**Who needs it and why**
A hobbyist who shows home-built robots at fairs wants a machine that makes a peanut butter sandwich by itself: it scoops spread from a jar and spreads it on a slice of bread. One will be built, once.

**What it must do**
- Scoop up to 10 g at a time, and put 20 g on a slice within 8 minutes.
- Reach at least 80 % of the slice.
- Hold the blade on the bread against 2 N of drag at its tip.
- Run on 9 V from its own shop-bought cells.
- Load new programs without opening the controller.
- Stop all motion at one key, even if the program has hung.
- Let a visitor hold back the knife tip or the slice by hand, with no more than 25 N.

**What it must fit**
- Jar: 82 mm across, 117 mm high, mouth 66 mm inside. When full, the spread lies 18 mm below the rim.
- Bread: soft slices of about 160 x 125 mm, 12 to 17 mm thick.
- Table knife from the kitchen drawer: 247 mm long, blade 22 mm wide, handle up to 26 mm wide and 6 mm thick. It comes out for washing without tools.
- The owner's studded construction kit, whose pieces serve as spares: 8.0 mm pitch, studs 4.8 mm across, plates 3.2 mm and bricks 9.6 mm high, cross axles 4.7 mm.

**Limits**
- Working space, with jar and leads: 750 x 500 mm of table, under a shelf at 300 mm.
- Mass without food: 1.5 kg at most, as it travels by hand.
- Dry indoor use, a few slices a day.

**Who makes it**
A home workshop with hand tools and a soldering iron, which orders its printed pieces. There is no money or time for moulds or dies.

# The design

**Jar, slice and one knife**

The knife has to work at two heights: below a rim at 117 mm, and on a slice lying near the table. Drag is 2 N at the tip, and each load of spread adds 10 g.

A portal with an upright knife is the obvious machine. To clear the rim, though, the top of a 247 mm knife rises to 117 + 247 = 364 mm, and the shelf is at 300. So the knife lies on an arm that tilts and swings.

The blade must also travel along the slice, some 134 mm. If the arm does that by telescoping, a tip that reaches 182 mm has to draw in to 48 mm from the swing axis, while the tilt pivot already stands 72 mm out. I move the bread instead, and that motor stays on the chassis. Three axes result: swing, tilt and a carriage.

The jar stands in front of the tower and the carriage runs to the right, with the controller on the left. Running the carriage to the rear would add 90 degrees to the swing between jar and bread, and the leads to the tower would have to follow it.

**Getting over the rim**

The pivot stands 174 mm above the table and the tip 162 mm along the arm. In the jar the blade slopes at 35 degrees and the tip is 24 mm below the rim. The near rim is 44 mm back from the tip, where the blade has risen 44 x tan 35 = 31 mm, so it passes a few millimetres clear.

That height settles the tilt mechanism. A worm wheel on the pivot itself is simpler, but with the gearing where it is, the pivot would drop 40 mm. The same dip then lays the blade at 20 degrees. Even with the tip at the far wall, 66 mm in, it rises only 24 mm and rubs the rim. So the wheel sits 40 mm below the pivot, and a 40 mm crank and a 40 mm rod make a parallelogram with the mast. The arm turns exactly as the wheel does.

**Slow, and unable to run back**

All three motors are the kit's 9 V gear motor, 22 mN m at 250 rpm. Swing and tilt must stay put with the power off. The worm advances 3.14 mm a turn on a 4 mm pitch radius, a slope of 7 degrees, and dry nylon holds on that. The price is efficiency: I count on one fifth through the worm and 0.9 for each spur mesh.

- Swing: 3:1, then the turntable's 56 teeth, 168:1. The motor gives 0.022 x 168 x 0.9 x 0.2 = 0.665 N m. Sideways drag in the jar needs 2 x 0.213 = 0.43. I rate the axis at 0.41 for steady work, and the dip lasts only seconds. Without the worm, 21:1 would whip the knife round at 71 degrees a second; now it is 9.
- Tilt: 157:1 gives 0.50 N m, rated 0.45. Drag on the bread needs 2 x 0.12 = 0.24.
- Carriage: two 3:1 stages and an 8-tooth pinion on a rack, 12 mm/s. One stage would run at 35 mm/s, and a stiff paste drags more the faster it is spread. A third stage would take over 10 minutes a slice.

Each train has a friction clutch, because people will grab the machine. One wave washer slips at 0.08 N m, which is 0.08 / 0.004 = 20 N at the rack and 4 to 5 N at the tip in swing. On the tilt one washer would slip at 0.08 x 24 x 0.2 = 0.38 N m, below the rated torque, so two are nested there.

At the slip torque, 0.77 N m, the tilt wheel's teeth carry 0.77 / 0.012 = 64 N. At the kit's usual 3.8 mm width that bends the tooth root at about 50 MPa, roughly the strength of sintered nylon. At 7 mm it is 27 MPa. Wheel and crank are one piece, so no plastic axle carries that torque.

An angle sensor gives 16 counts a turn. On the tilt wheel's own axle one count would be 22.5 degrees. On the worm's axle it is 0.9 degrees, or 1.8 mm of blade height; for the swing it is 0.4 degrees. Both sensors sit behind their clutches and are zeroed against a stop. The carriage simply runs from stop to stop.

**Keeping the tower down**

A 2 N upward push at the tip, 213 mm out, makes 2 x (0.213 + 0.022) = 0.47 N m about the rear of the thrust rim, whose radius is 22 mm. Tower and arm weigh about 3 N. Even with all of that at the tilt pivot, 72 mm out, they would resist with only 3 x 0.094 = 0.28. So a flanged retainer, screwed to the turntable's top from below, runs under the base with 0.25 mm of play. Studs hold by friction alone, so two upright liftarms strap the base to the feet, and two axles lock the tower to the turntable.

**Holding the kitchen knife**

The blade slides from behind through a slot of 22.8 x 2.8 mm in the holder wheel until its bolster stops. A rubber band over the handle pulls with 20 N. Two claws and two light bands close round the wheel. To wash the knife, unhook the band and draw it out.

**Printing a kit**

With no moulds to be had, I print some two hundred plates, beams and liftarms. They are tough resin at the kit's sizes, so stock pieces replace them. Gears, worms, rack, turntable, tilt frame and rod are sintered PA12, because they run or flex. So are the 4 x 6 plates, one of which lies under a warm motor. Studs grip by 0.04 mm a side, finer than a printer holds unaided, so a test print sets the offset first. Axles, pins, bushes, joiners and balls are bought, as are motors, sensors and leads. Axles of 4.7 mm in 4.9 mm holes are the bearings.

**Controller and leads**

Six AA cells give 9 V. Three stalled motors draw 3 x 0.35 = 1.05 A, within the 1.1 A I allow. Programs arrive by infrared through a dark window, which spares a socket that would fill with crumbs. The red key clears a latch that cuts the bridges' supply without the microcontroller. Motor leads end in stacking stud plugs. Those to the tower hang slack for 160 degrees of swing, and spare length lies in loops on the table.

**Building and servicing**

Feet and floor come first, then the carriage, its drive, the turntable with its worm, and the deck. The tower, the tilt gear and the arm follow, then the knife and the controller. Worms and washers are held in line by their housings until an axle is pushed through. To change the cells, the hoses and leads are unplugged and the controller is lifted off its frame; the battery cover clicks off by hand.

**Check against the brief**

Not yet in the model that follows are the jar's wedge, the gear covers and the steel spring for the arm; all three hold up its release.

- Space: met. The carriage at full travel and the leads span about 640 x 405 mm of the 750 x 500 allowed. The height is about 255 mm of 300, at both ends of the tilt.
- Mass: about 1.2 kg estimated; to be weighed.
- Slices: met. The tip comes down to a 10 mm slice.
- Reach: met, about 90 % of a 17 mm slice, where 80 % is asked. A strip of up to 24 mm at the far end stays bare, at most 15 % of the length. On a 12 mm slice the tip stands 5 mm lower and also further in, which makes that 29 mm, or 18 %.
- Time: missed until each scoop brings its 10 g. Nine lanes of 14 mm take 9 x 2 x 134 / 12 = 201 s; lifts and two dips bring it to about 5 minutes, but ten dips of 2 g, at some 40 s each, to over 10.
- 10 g a scoop: missed. The arm carries it, but the blade goes only 6 mm into a full jar, and a stroke right across the mouth frees at most 6 x 6 / tan 35 / 2 x 66 = 1700 mm³, about 2 g. The jar must stand nearer, on a wedge that leans it toward the arm, grips it and is tied to the chassis: drag of 2 x 0.095 = 0.19 N m tips a loose full jar, which resists with 4.8 x 0.0355 = 0.17. Place and angle have to be worked out, and the amount and the drag at that depth are to be tested.
- 2 N of drag: met on paper, but only with a fresh band. The motor holds the torque, and a rubber band takes up the gear play. One turn of it pulls with only 0.14 to 0.17 N m: above 1.2 to 1.4 N the blade would ride up within the play, an estimated 4 degrees or 8 mm at the tip. So the band is wound twice and pulls twice as hard: 2 x 0.14 = 0.28 N m, against 0.24 of drag, or 2 x 0.125 = 0.25 on a 12 mm slice. Stretched rubber can lose that margin as it slackens, so a steel spring of the same pull must take its place. Lifting then takes up to 2 x 0.17 = 0.34 of the motor's rated 0.45 N m. That leaves at most 0.11 / 0.141 = 0.8 N at the tip, so the lift out of the jar is to be tested; if the blade sticks, the tilt needs a higher ratio. A soft slice may dent: how far the program lowers the blade has to be set by trial.
- Hand force: 20 N at the slice and, with the band's pull, at most (0.77 + 0.34) / 0.162 = 7 N at the tip, against 25 N: met on paper; clutch friction is to be tested.
- 9 V and knife removal: met by design. The kit's sizes are kept, but the grip of the printed studs is to be tested, as are infrared loading and the stop key with a hung program.

Some weak spots stay open. With no reach axis the arm skims a jar and cannot empty it: the 6 mm it reaches hold 6 x 3.14 x 33² = 20 500 mm³, about one slice's worth. Setting the jar 10 mm nearer gains about 8 mm of depth. I have to ask the hobbyist how far down a jar must serve, and shape the wedge, or a lift under the jar, to suit. There is no guard, and no emergency stop beyond the red key. Printed covers must keep fingers out of the gears and the crank, as the tilt wheel's teeth can bite with 64 N. That need is missed: their shape has to be worked out round the sweep of crank, rod and arm, with a way left to fit the wheel. The slice lies on printed resin, which I do not call food-safe, so anything to be eaten needs paper under it.

design.py (build123d, millimetres) builds the pieces and their assembly, and ends with product, the parts list, where each made piece names the folder of its shop programs. Its other words: bodies: what moves as one, the first standing still; joins: how the copies of a body hold; joints: a tree, each at 0 in the pose drawn; after: joints that move first; holds_by: the pair that keeps a setting, or hand, or load; stops: copies that meet at the end of a range; loops: pins that close a linkage; couples: gears, screws, belts and cables; springs: their two ends; cables: drawn only; order: each copy with the way it comes from, and how far; show: about six seconds of the product at work; beside: lies by the product; yearly: how many are made in a year; spec: the ratings, loads, sizes and flows of such a product; drives: what moves each axis; tools: tool points with their payload. Part 1 of 3:

FILE: design.py
"""Peanut butter sandwich robot, built from a studded construction kit: a controller, a swinging tower
a tilting arm that holds a table knife, and a carriage that runs the bread under the blade.

One robot is built, and no piece takes a mould or a die. Pins, cross axles, bushes, joiners and balls are stock parts, and the
knife is a household one. Structure and case are printed in tough pigmented resin, and what runs or springs in nylon. Plates,
beams and liftarms keep the kit's sizes, so that stock ones can stand in for them."""

import math
from collections import namedtuple
from functools import cache

from build123d import *


# ---- The kit's standard faces
PITCH, PLATE, BRICK = 8, 3.2, 9.6  # stud and hole pitch; heights of a plate and a brick
GAP = 0.1  # every side stands this far inside its pitch
THICK, HALF = PITCH - 2 * GAP, PITCH / 2 - 2 * GAP  # one pitch, and half a pitch, of anything that sits on an axle
STUD_D, STUD_H, STUD_BORE = 4.8, 1.7, 2.9
SOCKET_H, TUBE_BORE, ROOF = 2.1, 4.7, 1.2
# Studs and cross bores hold by friction, as the kit is made to be pulled apart; a test print sets the printer's offset for them.
STUD_GRIP, GRIP, AXLE_GRIP = 0.04, 0.03, 0.04  # interference a side: on studs; on pins; on the tips of an axle
GRIP_RING = 2.4  # a cross bore grips on this length only, so that a hand can push an axle through
LEAD_IN = 0.3
FLARE = 0.6  # over this length the slots of a cross bore open by LEAD_IN a side, and turn a loose piece into line
HOLE_D, HOLE_Z = 4.9, 5.8  # pin hole, and its height in a beam
RECESS_D, RECESS, COLLAR = 5.8, 1, 1.6  # a recess at each mouth takes half of a pin's collar
PIN_BARB, PIN_SLIT = 0.3, (1, 6.2)  # a pin's ends snap into the far recess; width and depth of their slits
AXLE_D, AXLE_RIB = 4.7, 1.8  # runs in a pin hole with 0.2 of play
ARM_W, BUSH_D, BALL_D = 7.7, 7.4, 10.2
BUSH_SLIT = (1, 4)
JOINER_WEB = 0.8  # both axles stop against it
JOINED = JOINER_WEB / 2 - GAP  # so that each stands this far off its pitch
CORE_PIN, CORE_Y, CORE_DEPTH = 1.3, 2.2, 2.8  # lighten a liftarm
BALL_SEAT = 3.2  # an axle ends this far past a ball's centre
TILE_H = PLATE - GAP
BENT_LEG = (14.4, -19.2)  # three pitches at 53 degrees

# ---- Gearing
MODULE, PRESSURE_ANGLE = 1, 20
ADDENDUM, DEDENDUM, BACKLASH = 0.85, 1, 0.2
TOOTH_PITCH = math.pi * MODULE
FACE, WEB, HUB_D = 3.8, 1.6, 6.6
PINION_R = MODULE * 8 / 2
WORM_R, WORM_TIP, WORM_TURNS = 4, 0.8, 4  # pitch radius; land of the thread; its turns, which start and end blunt
WORM_L, WORM_PLAY = 2 * PITCH - 2 * GAP, 0.25  # length; end play between its thrust washers
THRUST = (5.3, 10, 1)  # PTFE washer M5: bore, outside, thickness
CLUTCH_D, CLUTCH_PLAY, FINGERS, FINGER_T = 14.8, 0.3, 6, 1.4  # it slips at 0.08 N m for each wave washer
BARB, BARB_LAND = 0.8, 0.25  # how far a finger's barb stands out, and its length before the lead-in
SHIM, WAVE, WAVE_HIGH = (15, 21, 0.25), (15.3, 18.6, 0.25), 1  # bore, outside, thickness; the washer is 1.9 high when free
CLUTCH_FLANGE = THICK / 2 - ROOF  # its inner face; below it lie shim, wave washer, a second washer or shim, shim and rim
CLUTCH_BARBS = CLUTCH_FLANGE - 3 * SHIM[2] - WAVE_HIGH - FACE
RACK_STUDS, RACK_LINE = 20, 5  # length; pitch line above its underside
TURNTABLE_TEETH, TURNTABLE_H, DRUM_R, DRUM_WALL = 56, 16, 22.4, 1.6
TURNTABLE_MESH = HOLE_Z - PLATE  # middle of the teeth above the thrust face
SPIGOT_R, SPIGOT_H = DRUM_R - DRUM_WALL - 2 * GAP, 2.4
STOP_H, STOP_RIB = 3, (3.6, 3.2)  # a rib inside the drum runs between the ends of a raised part of the spigot
KEEP_HOLE, KEEP_FLANGE, KEEP_PLAY = 12, 15.7, 0.25  # radii: the retainer reaches through the base and under it
KEEP_SCREWS, KEEP_R, BOSS_R = 3, 6.5, 2.6
TOWER_RIB, TOWER_RIB_Y, TOWER_RIB_Z = (3 * PITCH, 3.6), -2, TURNTABLE_H + PLATE + HOLE_Z  # two axles lock the tower to it
SWING_WORM_Y = MODULE * TURNTABLE_TEETH / 2 + WORM_R
LUG_T, LUG_X = 3.8, WORM_L / 2 + THICK + THRUST[2] + WORM_PLAY / 2  # the swing worm's bearings: thickness, inner face
LUG_HOLES, TROUGH_SLOT = (SWING_WORM_Y, SWING_WORM_Y + 2 * PITCH), 5
BASE_RAIL_X, BASE_RAIL_Y = 2.5 * PITCH, -PITCH  # two rails under the base are strapped down to the feet
TILT_PINION, TILT_WHEEL = 11, 24  # teeth on the tilt motor, and on the worm wheel
TILT_FACE = 7  # width of the worm wheel's teeth
WORM_DROP = WORM_R + MODULE * TILT_WHEEL / 2  # the tilt's worm lies this far under its wheel
WORM_ROOM = WORM_L + 2 * THRUST[2] + WORM_PLAY  # between the two webs that bear it
CHEEK_X, CRANK_X, CRANK_LEGS, CRANK_HUB = (-12, 16), PITCH, (3 * PITCH, 4 * PITCH), 10  # from the worm wheel's plane
WALL_AT, WALL_H = (20, -10), BRICK + 2 * PLATE + TILE_H  # the green wall and its grey edge, from the worm wheel's middle
REST_D, REST_KNOB, REST_LEAN = 5.4, 7.4, 8  # the post on which the knife's handle parks; it leans back by so many degrees
WHEEL_TEETH, WHEEL_HOLES, WHEEL_CROWN = 36, (12, 4), (7, 16, 11)  # knife holder wheel; its crown: top radius, foot radius, height
CLAW_BEND = 60  # degrees at each of a claw's two bends

# ---- Controller, from the middle of its underside
CASE_L, CASE_W, CASE_WALL = 12 * PITCH - 2 * GAP, 8 * PITCH - 2 * GAP, 1.5
COVER_H = 19.2
COVER_FLOOR, COVER_SEAT = 3.4, 3
PORT_TOP, BAR_TOP, REAR_TOP = 35.2, 36.8, 38.4
BAR_X, REAR_X = (-16, 8), 24
SENSOR_X, MOTOR_X, PORT_T = -24, 16, 1.5
PORT_Y = (-16, 0, 16)
PORT_PINS = [(s * PITCH / 2, y + s * PITCH / 2) for y in PORT_Y for s in (-1, 1)]
PORT_FLANGE, PORT_SLEEVE = 1.2, 2  # a port block lies under the top, and stands on the board
PORT_PROPS = [(x, y) for x in (SENSOR_X, MOTOR_X) for y in (-PITCH, PITCH)]
CONTACT_D, CONTACT_L = 1.3, 11
SIDE_HOLE_Z = COVER_H + HOLE_Z
SIDE_BOSS_Y, TOP_WALL = 24.3, 1.4
SIDE_HOLES = [(x, side) for x in (SENSOR_X, MOTOR_X) for side in (-1, 1)]
DISPLAY_X, DISPLAY_W, DISPLAY_L = -4, 11, 32
LENS_FLANGE = 1.1  # lies between the case and the display
BADGE_X, BADGE = 4.5 * PITCH, (8, 12, 0.4)  # sunk panel between the rear studs
SOUND_SLOT, SOUND_Y = (4, 1.4), 7.8
SOUNDER_AT = (38, -6)
DISPLAY_PINS = [(DISPLAY_X + k * 2.54, -16.5) for k in (-1.5, -0.5, 0.5, 1.5)]
KEYS = {"Black": (-10, -24.4), "Red": (2, -24.4), "Grey": (-10, 24.4), "Green": (2, 24.4)}
KEY_CAP, KEY_PROUD = (4.2, 6.6), 1.4
KEY_FLANGE, KEY_POST = (0.7, 1.2), 3  # how far the flange stands out under the top, and its thickness; the post's diameter
SWITCH, SWITCH_BUTTON, SWITCH_LEADS = (3, 2.5, 1.2), (1.5, 1.6), (4, 1.4, 0.2)  # tactile switch B3U-1000P
KEY_TRAVEL, KEY_FLOAT = 0.15, 0.3  # down, as the switch clicks; up, until the flange meets the top
EYE_X, EYE_W, EYE_Z, EYE_TONGUE = -42.7, 48, 31.2, (7.6, 6)  # infrared window; its tongue is centred on its back
EYE_PANE = (24, 26.4)  # width and sill of the pane in front of the emitter and the receiver
BOARD_L, BOARD_W, BOARD_T, BOARD_Z = 88, 57.6, 1.6, 25.4
BOARD_NOTCH, BOARD_CORNER = (9.4, 23.6), 2  # a notch's width, and where it ends
CONTACT_HOLE, PIN_HOLE, WIRE_HOLE = 1.6, 0.9, 1.3
SOCKET_AT, SUPPLY_SOCKET, SUPPLY_PLUG = (29, 22), (5.9, 7.6, 4.8), (4.7, 6.8, 3.6)  # JST PH, two ways, under the board
SUPPLY_PINS = [(SOCKET_AT[0] + s, SOCKET_AT[1]) for s in (1, -1)]
SUPPLY_D, SUPPLY_Z = 1.1, BOARD_Z - SUPPLY_SOCKET[2] / 2
SCREWS = [(x, y) for x in (-39, 40) for y in (-15.5, 15.5)]
SCREW_D, SCREW_L, SCREW_HOLE, SCREW_SEAT, WELL_R = 2.2, 9.5, 2.5, 23.2, 2.4
CELL_D, CELL_L, CELL_PITCH, CELL_Z = 14.3, 50.3, 14.6, 10.65  # AA cells, IEC LR6
CELL_X = [(k - 2.5) * CELL_PITCH for k in range(6)]
TRAY_Z, TRAY_T = 18.3, 1.5
TRAY_PLAY, SKIRT_T = 0.15, 1.3  # a side, in the cover
LATCH_X = CASE_L / 2 - CASE_WALL - 3 * TRAY_PLAY
LATCH_W, LATCH_T, LATCH_Z, LATCH_BARB = 12, 1.2, 6, 0.85  # the cover clicks on at both ends and pulls off with 20 N
STRIP_T, STRIP_R, STRIP_W = 0.3, 0.9, 6  # cell contacts
STRIP_BASE, STRIP_LEG, STRIP_TIP, STRIP_FLARE = (19.5, 24), 9, 2.5, 30
PEG_D, PEG_HOLE, PEG_HEAD = 2, 2.1, (3.4, 0.9)  # heat-staked pegs
PEG_Y, PEG_OFF = 21.8, 5.2
BRIDGES = [(-2 * CELL_PITCH, -1), (0, -1), (2 * CELL_PITCH, -1), (-CELL_PITCH, 1), (CELL_PITCH, 1)]  # x, side
TERMINALS = [(CELL_X[0], 1), (CELL_X[-1], 1)]

# ---- Bought units
MOTOR_H, MOTOR_STEP, MOTOR_AXIS = 28.8, 22.4, 15.4
MOTOR_RIBS, MOTOR_GROOVE = (3.2, 7.2, 11.2, 15.2, 19.2), (1.2, 1.8)  # heights of the grooves; their depth and width
MOTOR_STUDS = [(x, y, MOTOR_H) for x in (4, 12) for y in (-12, -4, 4, 12)] + [(x, y, MOTOR_STEP) for x in (-12, -4) for y in (-4, 4)]
SENSOR_H, SENSOR_HOLE_X, ROTOR_D = 4 * PLATE, PITCH / 2, 6.2
PLUG_H, PLUG_EXIT, CORE_D = 6.4, 4.2, 1.5
HOSE_D, HOSE_RIBS, HOSE_END = 7, 38, 6.4
HOSE_PATH = [(0, -1, 0), (0, -22, 0), (-22, -36, -26), (-48, -22, -9 * PLATE), (-48, -1, -9 * PLATE)]  # control points
BAND_T, KNIFE_BAND = 1, (3, 1.7)  # as stretched; the knife band pulls with 20 N
ARM_BAND_W, ARM_BAND_T = 3, 2 * BAND_T  # two turns pull with 10 to 20 N, which holds the blade down with 0.28 to 0.34 N m

# ---- Table knife, along y from the arm's pivot: rows of y, left edge, right edge, thickness
BLADE_T, HANDLE_T = 2.2, 6  # the blade keeps this thickness at its heel only
TIP_Y, HEEL_Y, BLADE_W = -162, -60, 22
BLADE = [(-12.5, HEEL_Y), (-12.7, -76), (-12.9, -96), (-13, -120), (-12.8, -140), (-10.6, -154), (-6.5, -160.3), (-1.5, TIP_Y),
         (3.4, -160.3), (6.8, -154), (8.6, -140), (9, -120), (9, -96), (8.9, -76), (8.7, HEEL_Y)]  # outline: x, y
BLADE_PLAY = (0.8, 0.6)  # the holder's slot guides the heel, which is left as wide as the blade
BOLSTER = (-65.5, -6.6, 6.6, 1.5)
HANDLE = [(y, -half, half, HANDLE_T) for y, half in
          ((-53, 7.6), (-42, 7), (-26, 7.8), (-4, 9.6), (20, 11.6), (42, 12.8), (59, 12.3), (71, 10.4), (80, 7))]
BUTT = [(83.5, -4.5, 4.5, 5), (85, -2.2, 2.2, 3)]
EDGE_X, EDGE_Y, EDGE_Z, EDGE_ANGLE = -13, HEEL_Y - 7, -0.5, 4  # ground to a wedge, from 0.2 at the edge to 1.7 at the spine
FLAT_Z = -0.7  # the ground underside, which spreads
PANEL, PANEL_DEPTH = [(-22, 0.8), (0, 4.4), (22, 7), (44, 8.2), (61, 7.2), (75, 2.8)], 0.6
ROSE_Y, ROSE_R = 38, 4.4
LEAVES = [(0, 48, 0), (1.5, 56, -15), (0, 28, 0), (-2.4, 20, 15), (2.2, 16, -15), (-0.5, 8, 0)]  # x, y, turn

# ---- Food
SLICE = [(60, 22), (70, 38), (98, 45), (145, 56), (188, 56), (206, 39), (217, 13), (222, -22), (211, -44), (189, -57),
         (150, -65), (109, -70), (76, -69), (65, -50), (61, -18)]
SLICE_T = 17
JAR_R, JAR_H, MOUTH_R, JAR_WALL, JAR_FILL = 41, 117, 34, 1, 103
SMEARS = [(88, 9, 111), (112, 12, 116), (138, 10, 113), (160, 12, 116), (192, 11, 112)]  # where the blade has wiped it up: bearing, half width, top
LABEL_Z = (7, 84)

SWING_POSE = -42  # the arm points 42 degrees left of straight ahead
SWING_AT, TOWER_AT = (16, -16), (-16, -16)  # the swing axis; the tower's origin from it
TILT_POSE = 50.6  # blade below level
KNIFE_X, PIVOT_Y = 24, -56  # in the tower
LINK = 40  # crank, rod and mast of the parallelogram
WHEEL_Z = 35 * PLATE + HOLE_Z + WORM_DROP
PIVOT_Z = WHEEL_Z + LINK
TAIL = (3 * PITCH + BENT_LEG[0], PITCH + BENT_LEG[1])  # the rod's axle, along and above the arm from the pivot
KNIFE_Z = PITCH + ARM_W / 2 + HANDLE_T / 2  # the knife's middle plane above the pivot
REST_AT = (3.5 * PITCH, PITCH / 2, 40 * PLATE)  # the foot of the rest post's rod, in the tower
JAW_X, HOLDER_Y, HOLDER_Z = 20, -64, 20
FRONT_Y, POST_Y = -4 * PITCH, (-5 * PITCH, -6 * PITCH, -7 * PITCH)  # the arm's front axle; the holder's posts
WHEEL_SLOT = KNIFE_Z - HOLDER_Z
CARRIAGE_X, CARRIAGE_L, RAIL_Y = 50, 22, 76  # left end; length in studs; rails
CONTROLLER_AT = (-168, 0, 7 * PLATE)
JAR_AT = (6, -218, 0)  # the tip dips 25 below the rim, with 1.5 degrees in hand; with the jar set 10 nearer, 33
SWING_RANGE, TILT_RANGE, CARRIAGE_RANGE = (-5, 155), (-6, 75), (-2.2, 134.2)  # the blade comes down to a slice of 10 mm
CLEAR, SPREAD = 55, -1.9  # the tilts at which the tip passes over the jar, and strokes a slice of 17 mm

UP = (Align.CENTER, Align.CENTER, Align.MIN)
DOWN = (Align.CENTER, Align.CENTER, Align.MAX)


# ================================================================ Features that the elements share

def grid(nx, ny, z=0):
    return [((i - (nx - 1) / 2) * PITCH, (j - (ny - 1) / 2) * PITCH, z) for i in range(nx) for j in range(ny)]


@cache
def stud(bore=0):
    with BuildPart() as part:
        Cylinder(STUD_D / 2, STUD_H, align=UP)
        chamfer(part.edges().sort_by(Axis.Z)[-1], LEAD_IN)
        if bore:
            Cylinder(bore / 2, STUD_H, align=UP, mode=Mode.SUBTRACT)
    return part.part


def slab(length, width, z0, z1, at=(0, 0)):
    """A block between two heights."""
    with BuildPart() as part, Locations((*at, (z0 + z1) / 2)):
        Box(length, width, abs(z1 - z0))
    return part.part


def post(radius, z0, z1):
    """A round boss between two heights."""
    with BuildPart() as part, Locations((0, 0, (z0 + z1) / 2)):
        Cylinder(radius, abs(z1 - z0))
    return part.part


def block(nx, ny, height):
    return slab(nx * PITCH - 2 * GAP, ny * PITCH - 2 * GAP, 0, height)


@cache
def sockets(nx, ny):
    """The room in an underside: each stud is gripped between the walls and the tubes or pins."""
    with BuildSketch() as room:
        Rectangle((nx - 1) * PITCH + STUD_D - 2 * STUD_GRIP, (ny - 1) * PITCH + STUD_D - 2 * STUD_GRIP)
        with GridLocations(PITCH, PITCH, nx - 1, max(ny - 1, 1)):
            if ny > 1:
                Circle(PITCH / math.sqrt(2) - STUD_D / 2 + STUD_GRIP, mode=Mode.SUBTRACT)
                Circle(TUBE_BORE / 2)
            else:
                Circle((PITCH - STUD_D) / 2 + STUD_GRIP, mode=Mode.SUBTRACT)
    return room.sketch


@cache
def mouths(thick=THICK):
    """The recess that leads into a bore along z, at both faces."""
    with BuildPart() as recesses:
        for turn in (0, 180):
            with Locations(Rot(turn, 0, 0) * Pos(0, 0, thick / 2)):
                Cone(RECESS_D / 2 - GAP, RECESS_D / 2, RECESS, align=DOWN)
    return recesses.part


@cache
def pin_hole(thick=THICK):
    with BuildPart() as hole:
        Cylinder(HOLE_D / 2, thick)
        add(mouths(thick))
    return hole.part


@cache
def cross(less=0):
    """The section of a cross axle, with the tips of its ribs cut back by less."""
    with BuildSketch() as section:
        Rectangle(PITCH, AXLE_RIB)
        Rectangle(AXLE_RIB, PITCH)
        Circle(AXLE_D / 2 - less, mode=Mode.INTERSECT)
    return section.sketch


@cache
def cross_mouth():
    """The funnel of a cross bore whose face lies on z = 0, with the bore below it."""
    with BuildPart() as mouth:
        for plane in (Plane.XZ, Plane.YZ):
            with BuildSketch(plane):
                wide = AXLE_RIB / 2 + LEAD_IN
                Polygon((-AXLE_RIB / 2, -FLARE), (AXLE_RIB / 2, -FLARE), (wide, 0), (wide, GAP), (-wide, GAP), (-wide, 0), align=None)
            extrude(amount=AXLE_D, both=True)
        Cylinder(AXLE_D / 2 + GAP / 4, PITCH, mode=Mode.INTERSECT)
    return mouth.part


@cache
def cross_socket(depth, ring=GRIP_RING + 2 * LEAD_IN):
    """A cross bore down from z = 0: the flanks carry the torque, and a ring at its end grips the tips."""
    with BuildPart() as bore:
        add(cross_mouth())
        extrude(cross(-GAP / 4), amount=ring - depth)
        with BuildSketch(Plane.XY.offset(-depth)):
            add(cross(AXLE_GRIP))
        extrude(amount=ring)
    return bore.part


@cache
def cross_bore(length=THICK):
    """A cross bore right through, which grips in its middle."""
    with BuildPart() as bore:
        for turn in (0, 180):
            with Locations(Rot(turn, 0, 0) * Pos(0, 0, length / 2)):
                add(cross_socket(length / 2, GRIP_RING / 2))
    return bore.part


@cache
def teeth(count):
    """An involute wheel with a tooth on +x; each flank is the arc through three of its points."""
    angle, pitch_r = math.radians(PRESSURE_ANGLE), MODULE * count / 2
    base_r, tip_r, root_r = pitch_r * math.cos(angle), pitch_r + ADDENDUM, pitch_r - DEDENDUM
    foot_r, step = max(base_r, root_r), 2 * math.pi / count

    def half(r):
        roll = math.acos(min(1, base_r / r))
        return (TOOTH_PITCH / 2 - BACKLASH) / (2 * pitch_r) + math.tan(angle) - angle - math.tan(roll) + roll

    def at(r, a):
        return r * math.cos(a), r * math.sin(a)

    with BuildSketch() as wheel:
        with BuildLine():
            for middle in (k * step for k in range(count)):
                for side in (-1, 1):
                    ThreePointArc(*[at(r, middle + side * half(r)) for r in (foot_r, (foot_r + tip_r) / 2, tip_r)])
                    if root_r < foot_r:
                        Line(at(root_r, middle + side * half(foot_r)), at(foot_r, middle + side * half(foot_r)))
                Line(at(tip_r, middle - half(tip_r)), at(tip_r, middle + half(tip_r)))
                Line(at(root_r, middle + half(foot_r)), at(root_r, middle + step - half(foot_r)))
        make_face()
    return wheel.sketch


# ================================================================ Studded elements: long side along x, underside on z = 0

def plate(ny, nx):
    with BuildPart() as part:
        add(block(nx, ny, PLATE))
        extrude(sockets(nx, ny), amount=SOCKET_H, mode=Mode.SUBTRACT)
        with Locations(*grid(nx, ny, PLATE)):
            add(stud())
    return part.part


def tile(nx):
    with BuildPart() as part:
        add(block(nx, 1, TILE_H))
        chamfer(part.faces().sort_by(Axis.Z)[-1].edges(), LEAD_IN)
        extrude(sockets(nx, 1), amount=SOCKET_H, mode=Mode.SUBTRACT)
    return part.part


def brick(ny, nx):
    with BuildPart() as part:
        add(block(nx, ny, BRICK))
        extrude(sockets(nx, ny), amount=BRICK - ROOF, mode=Mode.SUBTRACT)
        with Locations(*grid(nx, ny, BRICK)):
            add(stud())
    return part.part


def beam(nx, holes=None):
    """A brick one stud wide with pin holes across it, between the studs unless holes says otherwise."""
    holes = holes or [x for x, _, _ in grid(nx - 1, 1)]
    sleeve, end = HOLE_D / 2 + 1, ((nx - 1) * PITCH + STUD_D) / 2 - STUD_GRIP
    walls = [-end, *[x + side * sleeve for x in holes for side in (-1, 1)], end]
    with BuildPart() as part:
        add(block(nx, 1, BRICK))
        extrude(sockets(nx, 1), amount=SOCKET_H, mode=Mode.SUBTRACT)
        pockets = [slab(b - a, STUD_D - 2 * STUD_GRIP, SOCKET_H, BRICK - 2 * ROOF, ((a + b) / 2, 0))
                   for a, b in zip(walls[::2], walls[1::2]) if b - a > 1 and (len(holes) < nx)]
        if pockets:
            add(pockets, mode=Mode.SUBTRACT)
        with Locations(*[(x, 0, HOLE_Z) for x in holes]):
            add(pin_hole(), rotation=(90, 0, 0), mode=Mode.SUBTRACT)
        with Locations(*grid(nx, 1, BRICK)):
            add(stud(STUD_BORE))
    return part.part


def make_plate_1x2():
    return plate(1, 2)


def make_plate_1x4():
    return plate(1, 4)


def make_plate_1x6():
    return plate(1, 6)


def make_plate_1x8():
    return plate(1, 8)


def make_plate_1x10():
    return plate(1, 10)


def make_plate_2x2():
    return plate(2, 2)


def make_plate_2x4():
    return plate(2, 4)


def make_plate_2x5():
    return plate(2, 5)


def make_plate_2x6():
    return plate(2, 6)


def make_plate_2x8():
    return plate(2, 8)


def make_plate_2x10():
    return plate(2, 10)


def make_plate_2x12():
    return plate(2, 12)


def make_plate_2x16():
    return plate(2, 16)


def make_plate_4x6():
    return plate(4, 6)


def make_tile_1x4():
    return tile(4)


def make_tile_1x8():
    return tile(8)


def make_brick_1x4():
    return brick(1, 4)


def make_brick_2x2():
    return brick(2, 2)


def make_brick_2x4():
    return brick(2, 4)


def make_beam_1x2():
    return beam(2)


def make_beam_1x4():
    return beam(4)


def make_beam_1x6():
    return beam(6)


def make_beam_1x8():
    return beam(8)


def make_beam_1x10():
    return beam(10)


def make_beam_1x12():
    return beam(12)


def make_beam_1x16():
    return beam(16)


def make_beam_two_hole():
    return beam(2, holes=[-PITCH / 2, PITCH / 2])


def make_slope_2x2():
    def wedge(wall):
        with BuildPart() as cut:
            with BuildSketch(Plane.XZ):
                with BuildLine():
                    Polyline((-wall, BRICK), (PITCH + 1 - wall, PLATE - 1), (PITCH + 1, BRICK), close=True)
                make_face()
            extrude(amount=PITCH, both=True)
        return cut.part

    with BuildPart() as room:
        extrude(sockets(2, 2), amount=BRICK - ROOF)
        add(wedge(2.2), mode=Mode.SUBTRACT)
    with BuildPart() as part:
        add(block(2, 2, BRICK))
        add(wedge(0), mode=Mode.SUBTRACT)
        extrude(sockets(2, 2), amount=SOCKET_H, mode=Mode.SUBTRACT)
        add(room.part, mode=Mode.SUBTRACT)
        with Locations(*grid(2, 2, BRICK)[:2]):
            add(stud())
    return part.part


def make_rack():
    slope = math.tan(math.radians(PRESSURE_ANGLE))
    tip, root, half_gap = RACK_LINE + ADDENDUM, RACK_LINE - DEDENDUM, (TOOTH_PITCH / 2 + 2 * BACKLASH) / 2
    with BuildPart() as part:
        add(block(RACK_STUDS, 1, tip))
        extrude(sockets(RACK_STUDS, 1), amount=SOCKET_H, mode=Mode.SUBTRACT)
        with BuildSketch(Plane.XZ):  # a tooth stands on x = 0
            with GridLocations(TOOTH_PITCH, 1, 2 * int(RACK_STUDS * PITCH / 2 / TOOTH_PITCH), 1):
                Polygon((-half_gap + DEDENDUM * slope, root), (half_gap - DEDENDUM * slope, root),
                        (half_gap + ADDENDUM * slope, tip), (-half_gap - ADDENDUM * slope, tip), align=None)
        extrude(amount=PITCH, both=True, mode=Mode.SUBTRACT)
    return part.part


def wall_seat():
    """The height of the green wall's seat above the worm wheel: the arm lands on the wall's front edge at the end of its range."""
    steep, ahead = math.radians(TILT_POSE - TILT_RANGE[0]), THICK / 2 - WALL_AT[1]
    top = LINK + (PITCH - ARM_W / 2 - ahead * math.sin(steep)) / math.cos(steep)
    return round(top + LEAD_IN - WALL_H, 1)


def crank_stop(y):
    """The height, over the worm wheel's middle, of the underside of the crank's first leg at the top of the tilt."""
    leg = math.radians(TILT_POSE - TILT_RANGE[1]) + math.atan2(TAIL[1], TAIL[0]) + math.atan2(CRANK_LEGS[1], CRANK_LEGS[0])
    return y * math.tan(leg) - ARM_W / 2 / math.cos(leg)


def make_tilt_frame():
    """About the worm wheel's middle: two masts bear the wheel and the arm's pivot, and two webs between them the worm.
    A foot sits on the boom's studs, and two axles lock the left mast to the boom."""
    (left, right), web, top, low, seat = CHEEK_X, WORM_ROOM / 2 + LUG_T, ARM_W / 2, -PITCH / 2, wall_seat()
    foot, lug, back = BRICK - HOLE_Z - WORM_DROP, THRUST[1] / 2, WALL_AT[1] + PITCH / 2
    masts = {left: [(-web, -WORM_DROP - lug), (web, -WORM_DROP - lug), (web, foot + PLATE), (top, LINK), (-top, LINK), (-web, foot + PLATE)],
             right: [(-web, low), (web, low), (PITCH + 1, LINK - top), (top, LINK), (-top, LINK),
                     (back, seat + WALL_H), (back, seat), (-web, seat)]}
    with BuildPart() as part:
        for x, outline in masts.items():
            with BuildSketch(Plane.YZ.offset(x)):
                Polygon(*outline, align=None)
                with Locations((0, LINK)):
                    Circle(top)
            extrude(amount=THICK / 2, both=True)
        for side in (-1, 1):
            with BuildSketch(Plane.XZ.offset(side * (web - LUG_T / 2))):
                Polygon((left, -WORM_DROP - lug), (lug / 2, -WORM_DROP - lug), (right + THICK / 2, low), (right + THICK / 2, 0), (right - THICK / 2, 0),
                        (right - THICK / 2, low - 1), (lug, lug - WORM_DROP), (left, lug - WORM_DROP), align=None)
            extrude(amount=LUG_T / 2, both=True)
        with BuildSketch(Plane.YZ.offset(lug)):  # the crank lands on this step of the rear web at the top of the tilt
            Polygon((web - LUG_T, lug - WORM_DROP), (web, lug - WORM_DROP), *[(y, crank_stop(y)) for y in (web, web - LUG_T)], align=None)
        extrude(amount=right - THICK / 2 - lug)
        with Locations((left - 1.5 * PITCH, 0, foot)):
            add(slab(2 * PITCH + 2 * GAP, 4 * PITCH - 2 * GAP, 0, PLATE, (2 * GAP, 0)))
        with BuildSketch(Plane.XY.offset(foot)), Locations((left - 1.5 * PITCH, 0)):
            add(sockets(4, 2), rotation=90)
        extrude(amount=SOCKET_H, mode=Mode.SUBTRACT)
        add(slab(2 * PITCH - 2 * GAP, THICK, seat - PLATE, seat, (right - PITCH / 2, WALL_AT[1])))
        with Locations(*frame_studs()):
            add(stud())
        with Locations(Plane((right, 0, LINK), z_dir=-Axis.X.direction)):  # a boss keeps the arm over the wheel
            Cylinder(top - GAP, right + left + THICK / 2, align=UP)
        with Locations((left, 0, 0), (right, 0, 0), (left, 0, LINK)):
            add(pin_hole(), rotation=(0, 90, 0), mode=Mode.SUBTRACT)
        with Locations(Plane((right + THICK / 2, 0, LINK), z_dir=-Axis.X.direction)):
            Cylinder(HOLE_D / 2, 2 * PITCH, align=UP, mode=Mode.SUBTRACT)
            Cone(HOLE_D / 2 + LEAD_IN, HOLE_D / 2, LEAD_IN, align=UP, mode=Mode.SUBTRACT)
        with Locations(*[(left, y, -WORM_DROP) for y in (-PITCH, PITCH)]):
            add(cross_bore(), rotation=(0, 90, 0), mode=Mode.SUBTRACT)
        with Locations(*[Plane((0, side * web, -WORM_DROP), z_dir=(0, -side, 0)) for side in (-1, 1)]):
            Cylinder(HOLE_D / 2, LUG_T, align=UP, mode=Mode.SUBTRACT)
            Cone(HOLE_D / 2 + LEAD_IN, HOLE_D / 2, LEAD_IN, align=UP, mode=Mode.SUBTRACT)
    return part.part


def frame_studs():
    return [(x, WALL_AT[1], wall_seat()) for x in (CHEEK_X[1] - PITCH, CHEEK_X[1])]


def frame_sockets():
    return [(x + CHEEK_X[0] - 1.5 * PITCH, y, z) for x, y, z in grid(2, 4, BRICK - HOLE_Z - WORM_DROP)]


def rest_knob():
    """The post's length to the middle of its knob: the underside of the knife's handle meets it at the top of the tilt."""
    (x, y, z), lean, back = REST_AT, math.radians(REST_LEAN), math.radians(TILT_RANGE[1] - TILT_POSE)
    room = KNIFE_Z - HANDLE_T / 2 - REST_KNOB / 2 - (y - PIVOT_Y) * math.sin(back) - (z - PIVOT_Z) * math.cos(back)
    return round(room / math.cos(back - lean), 1)


def make_rest_post():
    """A rod with a knob, on the rear end of a foot two studs long."""
    with BuildPart() as part:
        add(block(1, 2, PLATE))
        with Locations(Pos(0, PITCH / 2, PLATE) * Rot(-REST_LEAN, 0, 0)):
            with Locations((0, 0, -LEAD_IN - GAP)):
                Cone(BUSH_D / 2 - GAP, REST_D / 2, PLATE, align=UP)
            Cylinder(REST_D / 2, rest_knob(), align=UP)
            with Locations((0, 0, rest_knob())):
                Sphere(REST_KNOB / 2)
        with BuildSketch():
            add(sockets(2, 1), rotation=90)
        extrude(amount=SOCKET_H, mode=Mode.SUBTRACT)
    return part.part


def base_hollow():
    """Cores the base out between its rails, where the retainer runs."""
    return slab(2 * BASE_RAIL_X - PITCH + 2 * GAP, 6 * PITCH - 2 * DRUM_WALL, 0, PLATE - DRUM_WALL)


def rail_bore(side):
    """Takes the axle that straps a rail down."""
    return Plane((side * (BASE_RAIL_X + THICK / 2), 0, HOLE_Z - BRICK), z_dir=(side, 0, 0), x_dir=(0, 1, 0)).location * cross_socket(THICK)


def swing_stop():
    """The raised part of the spigot: the drum's rib meets one end of it at each end of the swing."""
    outer, (first, last) = SPIGOT_R - GAP, [SWING_POSE + end for end in SWING_RANGE]
    with BuildSketch() as stop:
        Circle(outer)
        Circle(SPIGOT_R - DRUM_WALL + GAP, mode=Mode.SUBTRACT)
        Polygon((0, 0), *[Vector(2 * DRUM_R, 0).rotate(Axis.Z, a) for a in (first, (first + last) / 2, last)], align=None, mode=Mode.SUBTRACT)
        for angle in (first, last):
            Rectangle(DRUM_R, STOP_RIB[1], angle, align=(Align.MIN, Align.CENTER), mode=Mode.SUBTRACT)
    return stop.sketch


def make_turntable_base():
    """Thrust face and spigot of the swing, two rails below, and behind them the cradle and the bearings of the worm."""
    lug_top, lug_y = HOLE_Z + BUSH_D / 2, sum(LUG_HOLES) / 2
    pockets = [(-22.3, -17.7), (-14.3, -9.7), (-6.3, -3.4), (3.4, 6.3)]  # of a rail, between its pins: from y to y
    with BuildPart() as part:
        add(slab(6 * PITCH - 2 * GAP, 10 * PITCH - 2 * GAP, 0, PLATE, (0, 2 * PITCH)))
        add(base_hollow(), mode=Mode.SUBTRACT)
        Cylinder(KEEP_HOLE, PLATE, align=UP, mode=Mode.SUBTRACT)
        with BuildSketch(Plane.XY.offset(PLATE)):
            Circle(SPIGOT_R)
            Circle(SPIGOT_R - DRUM_WALL, mode=Mode.SUBTRACT)
        extrude(amount=SPIGOT_H)
        with BuildSketch(Plane.XY.offset(PLATE + SPIGOT_H)):
            add(swing_stop())
        extrude(amount=STOP_H)
        chamfer(part.faces().sort_by(Axis.Z)[-1].edges().sort_by(SortBy.LENGTH)[-1], LEAD_IN)
        for side in (-1, 1):
            x = side * BASE_RAIL_X
            add(slab(THICK, 4 * PITCH - 2 * GAP, 0, -BRICK, (x, BASE_RAIL_Y)))
            with BuildSketch(Plane.XY.offset(-BRICK)), Locations((x, BASE_RAIL_Y)):
                add(sockets(4, 1), rotation=90)
            extrude(amount=SOCKET_H, mode=Mode.SUBTRACT)
            add([slab(STUD_D - 2 * STUD_GRIP - GAP, b - a, SOCKET_H - BRICK, PLATE - DRUM_WALL, (x, (a + b) / 2)) for a, b in pockets], mode=Mode.SUBTRACT)
            add(rail_bore(side), mode=Mode.SUBTRACT)
            add(slab(LUG_T, 3 * PITCH - 2 * GAP, PLATE, lug_top, (side * (LUG_X + LUG_T / 2), lug_y)))
            with Locations(*[Plane((side * LUG_X, y, HOLE_Z), z_dir=(side, 0, 0)) for y in LUG_HOLES]):
                Cylinder(HOLE_D / 2, PITCH, align=UP, mode=Mode.SUBTRACT)
                with Locations((0, 0, LUG_T - 2 * LEAD_IN)):
                    Cone(HOLE_D / 2, HOLE_D / 2 + LEAD_IN, LEAD_IN, align=UP, mode=Mode.SUBTRACT)
                with Locations((0, 0, LUG_T - LEAD_IN)):
                    Cylinder(HOLE_D / 2 + LEAD_IN, PITCH, align=UP, mode=Mode.SUBTRACT)
        with BuildPart(mode=Mode.SUBTRACT):  # the cradle holds worm, bushes and washers in line until their axle is in
            with Locations((0, SWING_WORM_Y, HOLE_Z)):
                Cylinder(BUSH_D / 2 + LEAD_IN, 2 * LUG_X, rotation=(0, 90, 0))
            washer = THRUST[2] + LEAD_IN
            for x, length in ((0, WORM_L + 2 * GAP), (washer / 2 - LUG_X, washer), (LUG_X - washer / 2, washer)):
                with Locations((x, SWING_WORM_Y, HOLE_Z)):
                    Cylinder(THRUST[1] / 2 + 2 * GAP, length, rotation=(0, 90, 0))
                    Box(length, TROUGH_SLOT, HOLE_Z, align=DOWN)
        with BuildSketch(), Locations((0, 6 * PITCH)):
            add(sockets(6, 2))
        extrude(amount=SOCKET_H, mode=Mode.SUBTRACT)
    return part.part


def make_turntable_top():
    """A toothed drum on its thrust rim, with the stop rib and the retainer's bosses inside, and the tower's rib on top."""
    ceiling = TURNTABLE_H - DRUM_WALL
    with BuildPart() as part:
        Cylinder(DRUM_R, TURNTABLE_H, align=UP)
        with BuildSketch(Plane.XY.offset(TURNTABLE_MESH)):
            add(teeth(TURNTABLE_TEETH))
        extrude(amount=FACE / 2, both=True)
        add(post(DRUM_R - DRUM_WALL, 0, ceiling), mode=Mode.SUBTRACT)
        add(slab(*STOP_RIB, ceiling, SPIGOT_H + LEAD_IN, (DRUM_R - 1 - STOP_RIB[0] / 2, 0)))
        with PolarLocations(KEEP_R, KEEP_SCREWS, start_angle=-90):
            add(post(BOSS_R, ceiling, DRUM_WALL))
            add(post(0.4 * SCREW_D, DRUM_WALL, SCREW_L + 1), mode=Mode.SUBTRACT)
        add(slab(*TOWER_RIB, TURNTABLE_H, TOWER_RIB_Z + BUSH_D / 2, (0, TOWER_RIB_Y)))
        with Locations(*[(x, TOWER_RIB_Y, TOWER_RIB_Z) for x in (-PITCH, PITCH)]):
            add(cross_bore(TOWER_RIB[1] + GAP), rotation=(90, 0, 0), mode=Mode.SUBTRACT)
        with Locations(*turntable_studs()):
            add(stud())
    return part.part


def turntable_studs():
    return [(x, y, z) for x, y, z in grid(4, 4, TURNTABLE_H) if y != -PITCH / 2]


def make_retainer():
    """Screwed to the turntable's top from below, and centred between its bosses; its flange runs under the base's roof."""
    wall, sleeve, face = DRUM_WALL, KEEP_HOLE - 2 * GAP, -DRUM_WALL - KEEP_PLAY
    pilot, pilot_top = KEEP_R - BOSS_R + GAP, DRUM_WALL + ROOF
    with BuildPart() as part:
        with BuildSketch(Plane.XZ):
            Polygon((0, 0), (sleeve - wall, 0), (sleeve - wall + GAP, face - wall), (KEEP_FLANGE, face - wall), (KEEP_FLANGE, face), (sleeve, face),
                    (sleeve - GAP, wall - LEAD_IN), (sleeve - GAP - LEAD_IN, wall), (pilot, wall), (pilot, pilot_top - LEAD_IN),
                    (pilot - LEAD_IN, pilot_top), (pilot - ROOF, pilot_top), (pilot - ROOF, wall), (0, wall), align=None)
        revolve(axis=Axis.Z)
        with PolarLocations(KEEP_R, KEEP_SCREWS, start_angle=-90):
            Cylinder(SCREW_HOLE / 2, wall, align=UP, mode=Mode.SUBTRACT)
    return part.part


# ================================================================ Axles and what sits on them: along z, about their middle

def axle(length):
    end = length * PITCH / 2 - GAP
    with BuildPart() as part:
        Cylinder(AXLE_D / 2 + GAP, 2 * end)
        chamfer(part.edges().filter_by(GeomType.CIRCLE), 2 * LEAD_IN)
        extrude(cross(), amount=end, both=True, mode=Mode.INTERSECT)
    return part.part


def make_axle_2():
    return axle(2)


def make_axle_3():
    return axle(3)


def make_axle_4():
    return axle(4)


def make_axle_5():
    return axle(5)


def make_axle_6():
    return axle(6)


def make_axle_7():
    return axle(7)


def make_axle_8():
    return axle(8)


def make_axle_10():
    return axle(10)


def make_axle_12():
    return axle(12)


def make_bush():
    flange = THICK / 2 - 1.3
    with BuildPart() as part:
        Cylinder(BUSH_D / 2, THICK)
        with BuildSketch(Plane.XZ):
            Polygon((BUSH_D / 2, -flange), (BUSH_D / 2, flange), (HUB_D / 2, flange - 0.5), (HUB_D / 2, 0.5 - flange), align=None)
        revolve(axis=Axis.Z, mode=Mode.SUBTRACT)
        add(cross_bore(), mode=Mode.SUBTRACT)
        Box(BUSH_SLIT[0], BUSH_D, BUSH_SLIT[1], mode=Mode.SUBTRACT)
    return part.part


def make_half_bush():
    with BuildPart() as part:
        Cylinder(BUSH_D / 2, HALF)
        Torus(BUSH_D / 2, (BUSH_D - HUB_D) / 2, mode=Mode.SUBTRACT)
        add(cross_bore(HALF), mode=Mode.SUBTRACT)
    return part.part


def make_axle_joiner():
    end = PITCH - GAP
    with BuildPart() as part:
        Cylinder(BUSH_D / 2, 2 * end)
        chamfer(part.edges().filter_by(GeomType.CIRCLE), LEAD_IN)
        with Locations(*[Rot(turn, 0, 0) * Pos(0, 0, end) for turn in (0, 180)]):
            add(cross_socket(end - JOINER_WEB / 2), mode=Mode.SUBTRACT)
    return part.part


def make_pin():
    """Each end is slit and barbed."""
    catch = PITCH - RECESS
    with BuildPart() as end:
        with BuildSketch(Plane.XY.offset(catch)):
            SlotCenterToCenter(2 * PIN_BARB, HOLE_D)
        extrude(amount=THICK - catch)
        chamfer(end.faces().sort_by(Axis.Z)[-1].edges(), PIN_BARB + 2 * GAP)
        Cylinder(HOLE_D / 2 + GRIP, catch, align=UP)
        with Locations((0, 0, THICK)):
            Box(PIN_SLIT[0], PITCH, 2 * PIN_SLIT[1], mode=Mode.SUBTRACT)
    with BuildPart() as part:
        add(end.part)
        add(end.part, rotation=(180, 0, 0))
        Cylinder(RECESS_D / 2 - GAP, COLLAR)
        Cylinder(STUD_BORE / 2, 2 * THICK, mode=Mode.SUBTRACT)
    return part.part


def make_ball():
    mouth = -4.2
    with BuildPart() as part:
        Sphere(BALL_D / 2)
        split(bisect_by=Plane.XY.offset(mouth), keep=Keep.TOP)
        with Locations(Pos(0, 0, mouth) * Rot(180, 0, 0)):
            add(cross_socket(BALL_SEAT - mouth), mode=Mode.SUBTRACT)
    return part.part


def pinion(count):
    with BuildPart() as part:
        extrude(teeth(count), amount=THICK / 2, both=True)
        add(cross_bore(), mode=Mode.SUBTRACT)
    return part.part


def make_gear_8():
    return pinion(8)


def make_gear_11():
    return pinion(TILT_PINION)


def spur_gear(count, hole_d):
    rim_r = MODULE * count / 2 - DEDENDUM - 1.2
    with BuildPart() as part:
        extrude(teeth(count), amount=FACE / 2, both=True)
        with Locations((0, 0, FACE / 2), (0, 0, -FACE / 2)):
            Cylinder(rim_r, FACE - WEB, mode=Mode.SUBTRACT)
        with PolarLocations((rim_r + HUB_D / 2) / 2, 4, start_angle=45):
            Cylinder(hole_d / 2, FACE, mode=Mode.SUBTRACT)
        Cylinder(HUB_D / 2, THICK)
        add(cross_bore(), mode=Mode.SUBTRACT)
    return part.part


def make_gear_16():
    return spur_gear(16, 2)


def make_gear_24():
    return spur_gear(24, HOLE_D)


def make_clutch_rim():
    with BuildPart() as part:
        extrude(teeth(24), amount=FACE / 2, both=True)
        Cylinder((CLUTCH_D + CLUTCH_PLAY) / 2, FACE, mode=Mode.SUBTRACT)
        chamfer(part.faces().sort_by(Axis.Z)[-1].inner_wires()[0].edges(), LEAD_IN)
    return part.part


def make_clutch_hub():
    """Each wave washer on the flange presses the rim against the barbs of six fingers with 25 N."""
    seat, end, flange_r = CLUTCH_D / 2, THICK / 2, SHIM[1] / 2 - 2 * GAP
    with BuildPart() as part:
        with BuildSketch(Plane.XZ):
            with BuildLine():
                Polyline((0, CLUTCH_FLANGE), (seat - FINGER_T, CLUTCH_FLANGE), (seat - FINGER_T, -end), (seat - GAP, -end),
                         (seat + BARB, CLUTCH_BARBS - BARB_LAND), (seat + BARB, CLUTCH_BARBS), (seat, CLUTCH_BARBS), (seat, CLUTCH_FLANGE),
                         (flange_r, CLUTCH_FLANGE), (flange_r, end), (0, end), close=True)
            make_face()
        revolve(axis=Axis.Z)
        with Locations((0, 0, CLUTCH_FLANGE)), PolarLocations(seat, FINGERS, start_angle=180 / FINGERS):
            Box(4, 3, PITCH, align=DOWN, mode=Mode.SUBTRACT)
        add(post(HUB_D / 2 + GAP, CLUTCH_FLANGE, -end))
        add(cross_bore(), mode=Mode.SUBTRACT)
    return part.part


def make_worm():
    """One right-hand start; the crest crosses +x at z = 0."""
    tip_r, root_r, start = WORM_R + ADDENDUM, WORM_R - DEDENDUM + 0.05, -WORM_TURNS * TOOTH_PITCH / 2
    foot_r = root_r - LEAD_IN
    foot = WORM_TIP / 2 + (tip_r - foot_r) * math.tan(math.radians(PRESSURE_ANGLE))
    with BuildPart() as thread:
        with BuildLine() as turn:
            Helix(TOOTH_PITCH, TOOTH_PITCH, WORM_R)
        with BuildSketch(Plane.XZ):
            Polygon((foot_r, -foot), (tip_r, -WORM_TIP / 2), (tip_r, WORM_TIP / 2), (foot_r, foot), align=None)
        sweep(path=turn.line, is_frenet=True)
    with BuildPart() as part:
        Cylinder(root_r, WORM_L, rotation=(0, 0, 100))
        for k in range(WORM_TURNS):
            with Locations((0, 0, start + k * TOOTH_PITCH)):
                add(thread.part)
        add(cross_bore(WORM_L), mode=Mode.SUBTRACT)
    return part.part


def make_crank_wheel():
    """The tilt's worm wheel and its three-cornered crank are one piece, so that no axle carries the torque.
    The crank's eye lies on +x; the bay under its first leg clears the worm's rear bearing."""
    rise, reach = CRANK_LEGS
    elbow = (rise * rise / LINK, rise * reach / LINK)
    with BuildPart() as part:
        extrude(teeth(TILT_WHEEL), amount=TILT_FACE / 2, both=True)
        add(post(CRANK_HUB / 2, CHEEK_X[0] + PITCH / 2 + GAP, CHEEK_X[1] - PITCH / 2 - GAP))
        add(post(CRANK_HUB / 2 + 1, TILT_FACE / 2, CRANK_X))
        with BuildSketch(Plane.XY.offset(CRANK_X)):
            for end in ((0, 0), (LINK, 0)):
                SlotCenterPoint([(a + b) / 2 for a, b in zip(elbow, end)], elbow, ARM_W)
            Polygon((elbow[0] / 2, elbow[1] / 2), (LINK - 1, 0.5 - ARM_W / 2), elbow, align=None)
        extrude(amount=THICK / 2, both=True)
        with Locations((0, 0, sum(CHEEK_X) / 2)):
            add(cross_bore(CHEEK_X[1] - CHEEK_X[0] - PITCH - 2 * GAP), mode=Mode.SUBTRACT)
        with Locations((LINK, 0, CRANK_X)):
            add(cross_bore(), mode=Mode.SUBTRACT)
    return part.part


def make_holder_wheel():
    """A broad toothed wheel with a crown toward the knife's tip. The blade passes through its slot; the bolster stops against it."""
    rim_r, (hole_x, hole_y), (top_r, foot_r, high) = MODULE * WHEEL_TEETH / 2 - DEDENDUM - 1.8, WHEEL_HOLES, WHEEL_CROWN
    with BuildPart() as part:
        extrude(teeth(WHEEL_TEETH), amount=THICK / 2, both=True)
        with Locations((0, 0, THICK / 2)):
            Cone(foot_r, top_r, high - THICK / 2, align=UP)
        with BuildSketch() as windows:
            Circle(rim_r)
            with Locations((0, WHEEL_SLOT + 4)):
                Rectangle(2 * rim_r, 15, mode=Mode.SUBTRACT)
            with Locations((0, hole_y)):
                Rectangle(2 * rim_r, 3, mode=Mode.SUBTRACT)
            Rectangle(2.4, 2 * rim_r, mode=Mode.SUBTRACT)
            with Locations((hole_x, hole_y), (-hole_x, hole_y)):
                Circle(ARM_W / 2 + 1, mode=Mode.SUBTRACT)
            fillet(windows.vertices(), 0.6)
            with Locations((EDGE_X + BLADE_W / 2, WHEEL_SLOT)):
                RectangleRounded(BLADE_W + BLADE_PLAY[0], BLADE_T + BLADE_PLAY[1], 0.4)
        extrude(windows.sketch, amount=high, both=True, mode=Mode.SUBTRACT)
        with BuildSketch(Plane.XY.offset(-FACE / 2)), Locations((0, WHEEL_SLOT)):  # room for the bolster
            RectangleRounded(2 * HANDLE[0][2] + 1, HANDLE_T - 1, 1)
        extrude(amount=-THICK, mode=Mode.SUBTRACT)
        with Locations(*[Pos(x, hole_y, -THICK / 2) * Rot(180, 0, 0) for x in (-hole_x, hole_x)]):
            add(cross_socket(THICK + GAP), mode=Mode.SUBTRACT)
    return part.part


# ================================================================ Liftarms and connectors: holes along z, the first at the origin

@cache
def recessed_cross_bore():
    with BuildPart() as bore:
        add([cross_bore(THICK - 2 * RECESS), mouths()])
    return bore.part


def liftarm(corners, holes):
    """A rounded bar through corners; holes are (x, y, "o" for a pin hole or "+" for a cross bore)."""
    with BuildPart() as part:
        for (x0, y0), (x1, y1) in zip(corners, corners[1:]):
            with BuildSketch():
                SlotCenterPoint(((x0 + x1) / 2, (y0 + y1) / 2), (x1, y1), ARM_W)
            extrude(amount=THICK / 2, both=True)
        for (x0, y0, _), (x1, y1, _) in zip(holes, holes[1:]):  # the web between two holes is cored
            with Locations(Plane(((x0 + x1) / 2, (y0 + y1) / 2, 0), x_dir=(x1 - x0, y1 - y0, 0), z_dir=(0, 0, 1))):
                with Locations(*[(0, y, z) for y in (-CORE_Y, CORE_Y) for z in (-THICK / 2, THICK / 2)]):
                    Cylinder(CORE_PIN / 2, 2 * CORE_DEPTH, mode=Mode.SUBTRACT)
        for x, y, kind in holes:
            with Locations((x, y)):
                add(pin_hole() if kind == "o" else recessed_cross_bore(), mode=Mode.SUBTRACT)
    return part.part


def row(kinds):
    return [(k * PITCH, 0, kind) for k, kind in enumerate(kinds)]


def straight(kinds):
    return liftarm([(0, 0), ((len(kinds) - 1) * PITCH, 0)], row(kinds))


def make_liftarm_1x3():
    return straight("+++")


def make_liftarm_1x5():
    return straight("ooooo")


def make_liftarm_1x8():
    return straight("oooooooo")


def make_link_1x6():
    return straight("+oooo+")


def make_angle_liftarm():
    return liftarm([(4 * PITCH, 0), (0, 0), (0, 2 * PITCH)], row("ooooo")[::-1] + [(0, PITCH, "+"), (0, 2 * PITCH, "+")])


def make_bent_liftarm():
    bend = 7 * PITCH
    leg = [(bend + BENT_LEG[0] * k / 3, BENT_LEG[1] * k / 3, kind) for k, kind in enumerate("oo+", 1)]
    return liftarm([(0, 0), (bend, 0), leg[-1][:2]], row("+ooooooo") + leg)


def claw_holes():
    """From the root, two pitches outward, two straight ahead along x, and two inward."""
    corners, holes = [Vector()], []
    for turn in (CLAW_BEND, 0, -CLAW_BEND):
        corners.append(corners[-1] + Vector(2 * PITCH, 0).rotate(Axis.Z, turn))
    for a, b in zip(corners, corners[1:]):
        holes += [a, (a + b) / 2]
    return [(at.X, at.Y, kind) for at, kind in zip(holes + corners[-1:], "+o+o+oo")]


def make_claw():
    return liftarm([hole[:2] for hole in claw_holes()[::2]], claw_holes())

def make_cross_block():
    """Two cross bores at right angles, one pitch apart: along z at the origin, along y at x = 8."""
    with BuildPart() as part:
        with BuildSketch():
            SlotCenterPoint((PITCH, 0), (0, 0), ARM_W)
        extrude(amount=THICK / 2, both=True)
        with BuildSketch(Plane.XZ):
            SlotCenterPoint((0, 0), (PITCH, 0), THICK - GAP)
        extrude(amount=PITCH, both=True, mode=Mode.INTERSECT)
        add(recessed_cross_bore(), mode=Mode.SUBTRACT)
        with Locations((PITCH, 0)):
            add(cross_bore(), rotation=(90, 0, 0), mode=Mode.SUBTRACT)
    return part.part


def make_push_rod():
    sleeves = [(0, 1.5 * PITCH), ((LINK - PITCH) / 2, (LINK + PITCH) / 2), (LINK - 1.5 * PITCH, LINK)]
    with BuildPart() as part:
        with BuildSketch():
            Rectangle(LINK, AXLE_RIB + GAP, align=(Align.MIN, Align.MIN))
            for start, end in sleeves:
                with Locations((start, 0)):
                    Rectangle(end - start, BUSH_D / 2 - 2 * GAP, align=(Align.MIN, Align.MIN))
        revolve(axis=Axis.X)
        with Locations((0, 0), (LINK, 0)):
            Cylinder(ARM_W / 2, THICK)
            add(pin_hole(), mode=Mode.SUBTRACT)
    return part.part


# ================================================================ Controller

def case_body(wall=0):
    """The yellow top as a solid, or with wall the room inside it: port deck, display bar and raised rear."""
    side = CASE_W / 2 - wall
    zones = [(-CASE_L, CASE_L, 32, PORT_TOP, 24.9), (BAR_X[0] + wall, BAR_X[1] - wall, 35.4, BAR_TOP, 29.6), (REAR_X + wall, CASE_L, 33.6, REAR_TOP, 24.9)]
    with BuildPart() as body:
        for x0, x1, shoulder, top, flat in zones:
            half = [(side, COVER_H), (side, shoulder - wall), (flat - wall / 3, top - wall)]
            with BuildSketch(Plane.YZ.offset(x0)):
                Polygon(*half, *[(-y, z) for y, z in half[::-1]], align=None)
            extrude(amount=x1 - x0)
        add(slab(CASE_L - 2 * wall, 2 * CASE_W, COVER_H, REAR_TOP), mode=Mode.INTERSECT)
    return body.part


def display_window(grow=0):
    w, l = DISPLAY_W / 2 + grow, DISPLAY_L / 2 + grow
    with BuildSketch() as window:
        with BuildLine():
            for s in (-1, 1):
                ThreePointArc((s * (w - 0.8), -l), (s * w, 0), (s * (w - 0.8), l))
                Line((-w + 0.8, s * l), (w - 0.8, s * l))
        make_face()
    return window.sketch


def case_room():
    """The hollow of the yellow top, round its bosses and ledges, with the holes for the screws."""
    wall, board_top = TOP_WALL, BOARD_Z + BOARD_T
    with BuildPart() as inside:
        add([slab(7.8, 10, PORT_TOP, SIDE_HOLE_Z - 3.6, (x, s * (SIDE_BOSS_Y + 5))) for x, s in SIDE_HOLES])
        with Locations(*SCREWS):
            add(post(2.6, REAR_TOP, board_top))
        add(slab(2 * (EYE_X + CASE_L / 2 + wall), EYE_W + 2 * wall, PORT_TOP, EYE_Z - wall, (-CASE_L / 2, 0)))
        add(slab(3 * PITCH, EYE_PANE[0] + 2 * GAP, board_top, PORT_TOP, (-CASE_L / 2 - PITCH / 2, 0)), mode=Mode.SUBTRACT)  # way for the light
    with BuildPart() as room:
        add(case_body(wall))
        add(inside.part, mode=Mode.SUBTRACT)
        for x, y in SCREWS:
            with Locations((x, y, board_top)):
                Cylinder(0.4 * SCREW_D, (REAR_TOP if x > REAR_X else PORT_TOP) - wall - board_top, align=UP)
    return room.part


def make_controller_top():
    wall = TOP_WALL
    with BuildPart() as part:
        add(case_body())
        add(case_room(), mode=Mode.SUBTRACT)
        with Locations((SENSOR_X, 0, PORT_TOP), (MOTOR_X, 0, PORT_TOP)):
            Box(2 * PITCH - 2 * GAP, 6 * PITCH - 2 * GAP, wall, align=DOWN, mode=Mode.SUBTRACT)
        with BuildSketch(Plane.XY.offset(BAR_TOP)):
            with Locations((DISPLAY_X, 0)):
                add(display_window())
            with Locations(*KEYS.values()):
                RectangleRounded(KEY_CAP[0] + 0.4, KEY_CAP[1] + 0.4, 1.2)
        extrude(amount=-wall, mode=Mode.SUBTRACT)
        add(slab(2 * PITCH, EYE_W + GAP, PORT_TOP, EYE_Z, (EYE_X - PITCH, 0)), mode=Mode.SUBTRACT)  # seat of the infrared window
        add(slab(4 * wall, EYE_PANE[0] + 3 * GAP, EYE_Z, EYE_PANE[1] - GAP, (-CASE_L / 2, 0)), mode=Mode.SUBTRACT)
        add(slab(*[size + 3 * GAP for size in EYE_TONGUE], PORT_TOP, EYE_Z, (EYE_X, 0)), mode=Mode.SUBTRACT)
        with Locations((BADGE_X, 0, REAR_TOP)):
            Box(*BADGE, align=DOWN, mode=Mode.SUBTRACT)
            with GridLocations(1, 2 * SOUND_Y, 1, 2):
                Box(*SOUND_SLOT, wall, align=DOWN, mode=Mode.SUBTRACT)
        for x, s in SIDE_HOLES:
            with Locations(Plane((x, s * CASE_W / 2, SIDE_HOLE_Z), z_dir=(0, -s, 0))):
                Cylinder(HOLE_D / 2, PITCH, align=UP, mode=Mode.SUBTRACT)
                Cylinder(RECESS_D / 2, RECESS, align=UP, mode=Mode.SUBTRACT)
            add(slab(5.2, 4.2, PORT_TOP, SIDE_HOLE_Z + 3.8, (x, s * 27.8)), mode=Mode.SUBTRACT)
        with Locations(*[(x - 4.5 * PITCH, y, z) for x, y, z in grid(1, 6, PORT_TOP)]):
            add(stud())
        with Locations(*[(x + BADGE_X, y, z) for x, y, z in grid(3, 6, REAR_TOP) if x or abs(y) > PITCH]):
            add(stud())
    return part.part


def make_battery_cover():
    with BuildPart() as part:
        add(slab(CASE_L, CASE_W, COVER_H, 0))
        add(slab(CASE_L - 2 * CASE_WALL, CASE_W - 2 * CASE_WALL, COVER_FLOOR, COVER_H), mode=Mode.SUBTRACT)
        with Locations(*[(side * CASE_L / 2, 0, LATCH_Z + 0.7) for side in (-1, 1)]):  # windows for the latches
            Box(2 * (CASE_WALL + 2 * GAP), LATCH_W + 0.8, 2.8, align=DOWN, mode=Mode.SUBTRACT)
        extrude(sockets(12, 8), amount=SOCKET_H, mode=Mode.SUBTRACT)
    return part.part


def peg(through, staked):
    """Points down through a wall; as printed it is as much longer as its head takes."""
    head_d, head_h = PEG_HEAD
    with BuildPart() as part:
        Cylinder(PEG_D / 2, through + (0 if staked else head_h * (head_d / PEG_D) ** 2), align=DOWN)
        if staked:
            with Locations((0, 0, -through)):
                Cylinder(head_d / 2, head_h, align=DOWN)
    return part.part


def strip_holes(bridge):
    return [(0 if bridge else PEG_OFF, PEG_Y)]


def strip_legs(bridge):
    return (-CELL_PITCH / 2, CELL_PITCH / 2) if bridge else (0,)


def latch():
    """Hangs from the tray's end; its barb has a ramp to go in and a steeper one to let go."""
    top, face = TRAY_Z + TRAY_T, LATCH_X + TRAY_PLAY
    with BuildPart() as part:
        with BuildSketch(Plane.XZ):
            with BuildLine():
                Polyline((LATCH_X, top), (face, LATCH_Z + 0.7), (face + LATCH_BARB, LATCH_Z), (face + LATCH_BARB, LATCH_Z - 0.4),
                         (face - 2 * GAP, LATCH_Z - 1.8), (face - LATCH_T + GAP, LATCH_Z - 1.8), (LATCH_X - LATCH_T, top), close=True)
            make_face()
        extrude(amount=LATCH_W / 2, both=True)
    return part.part
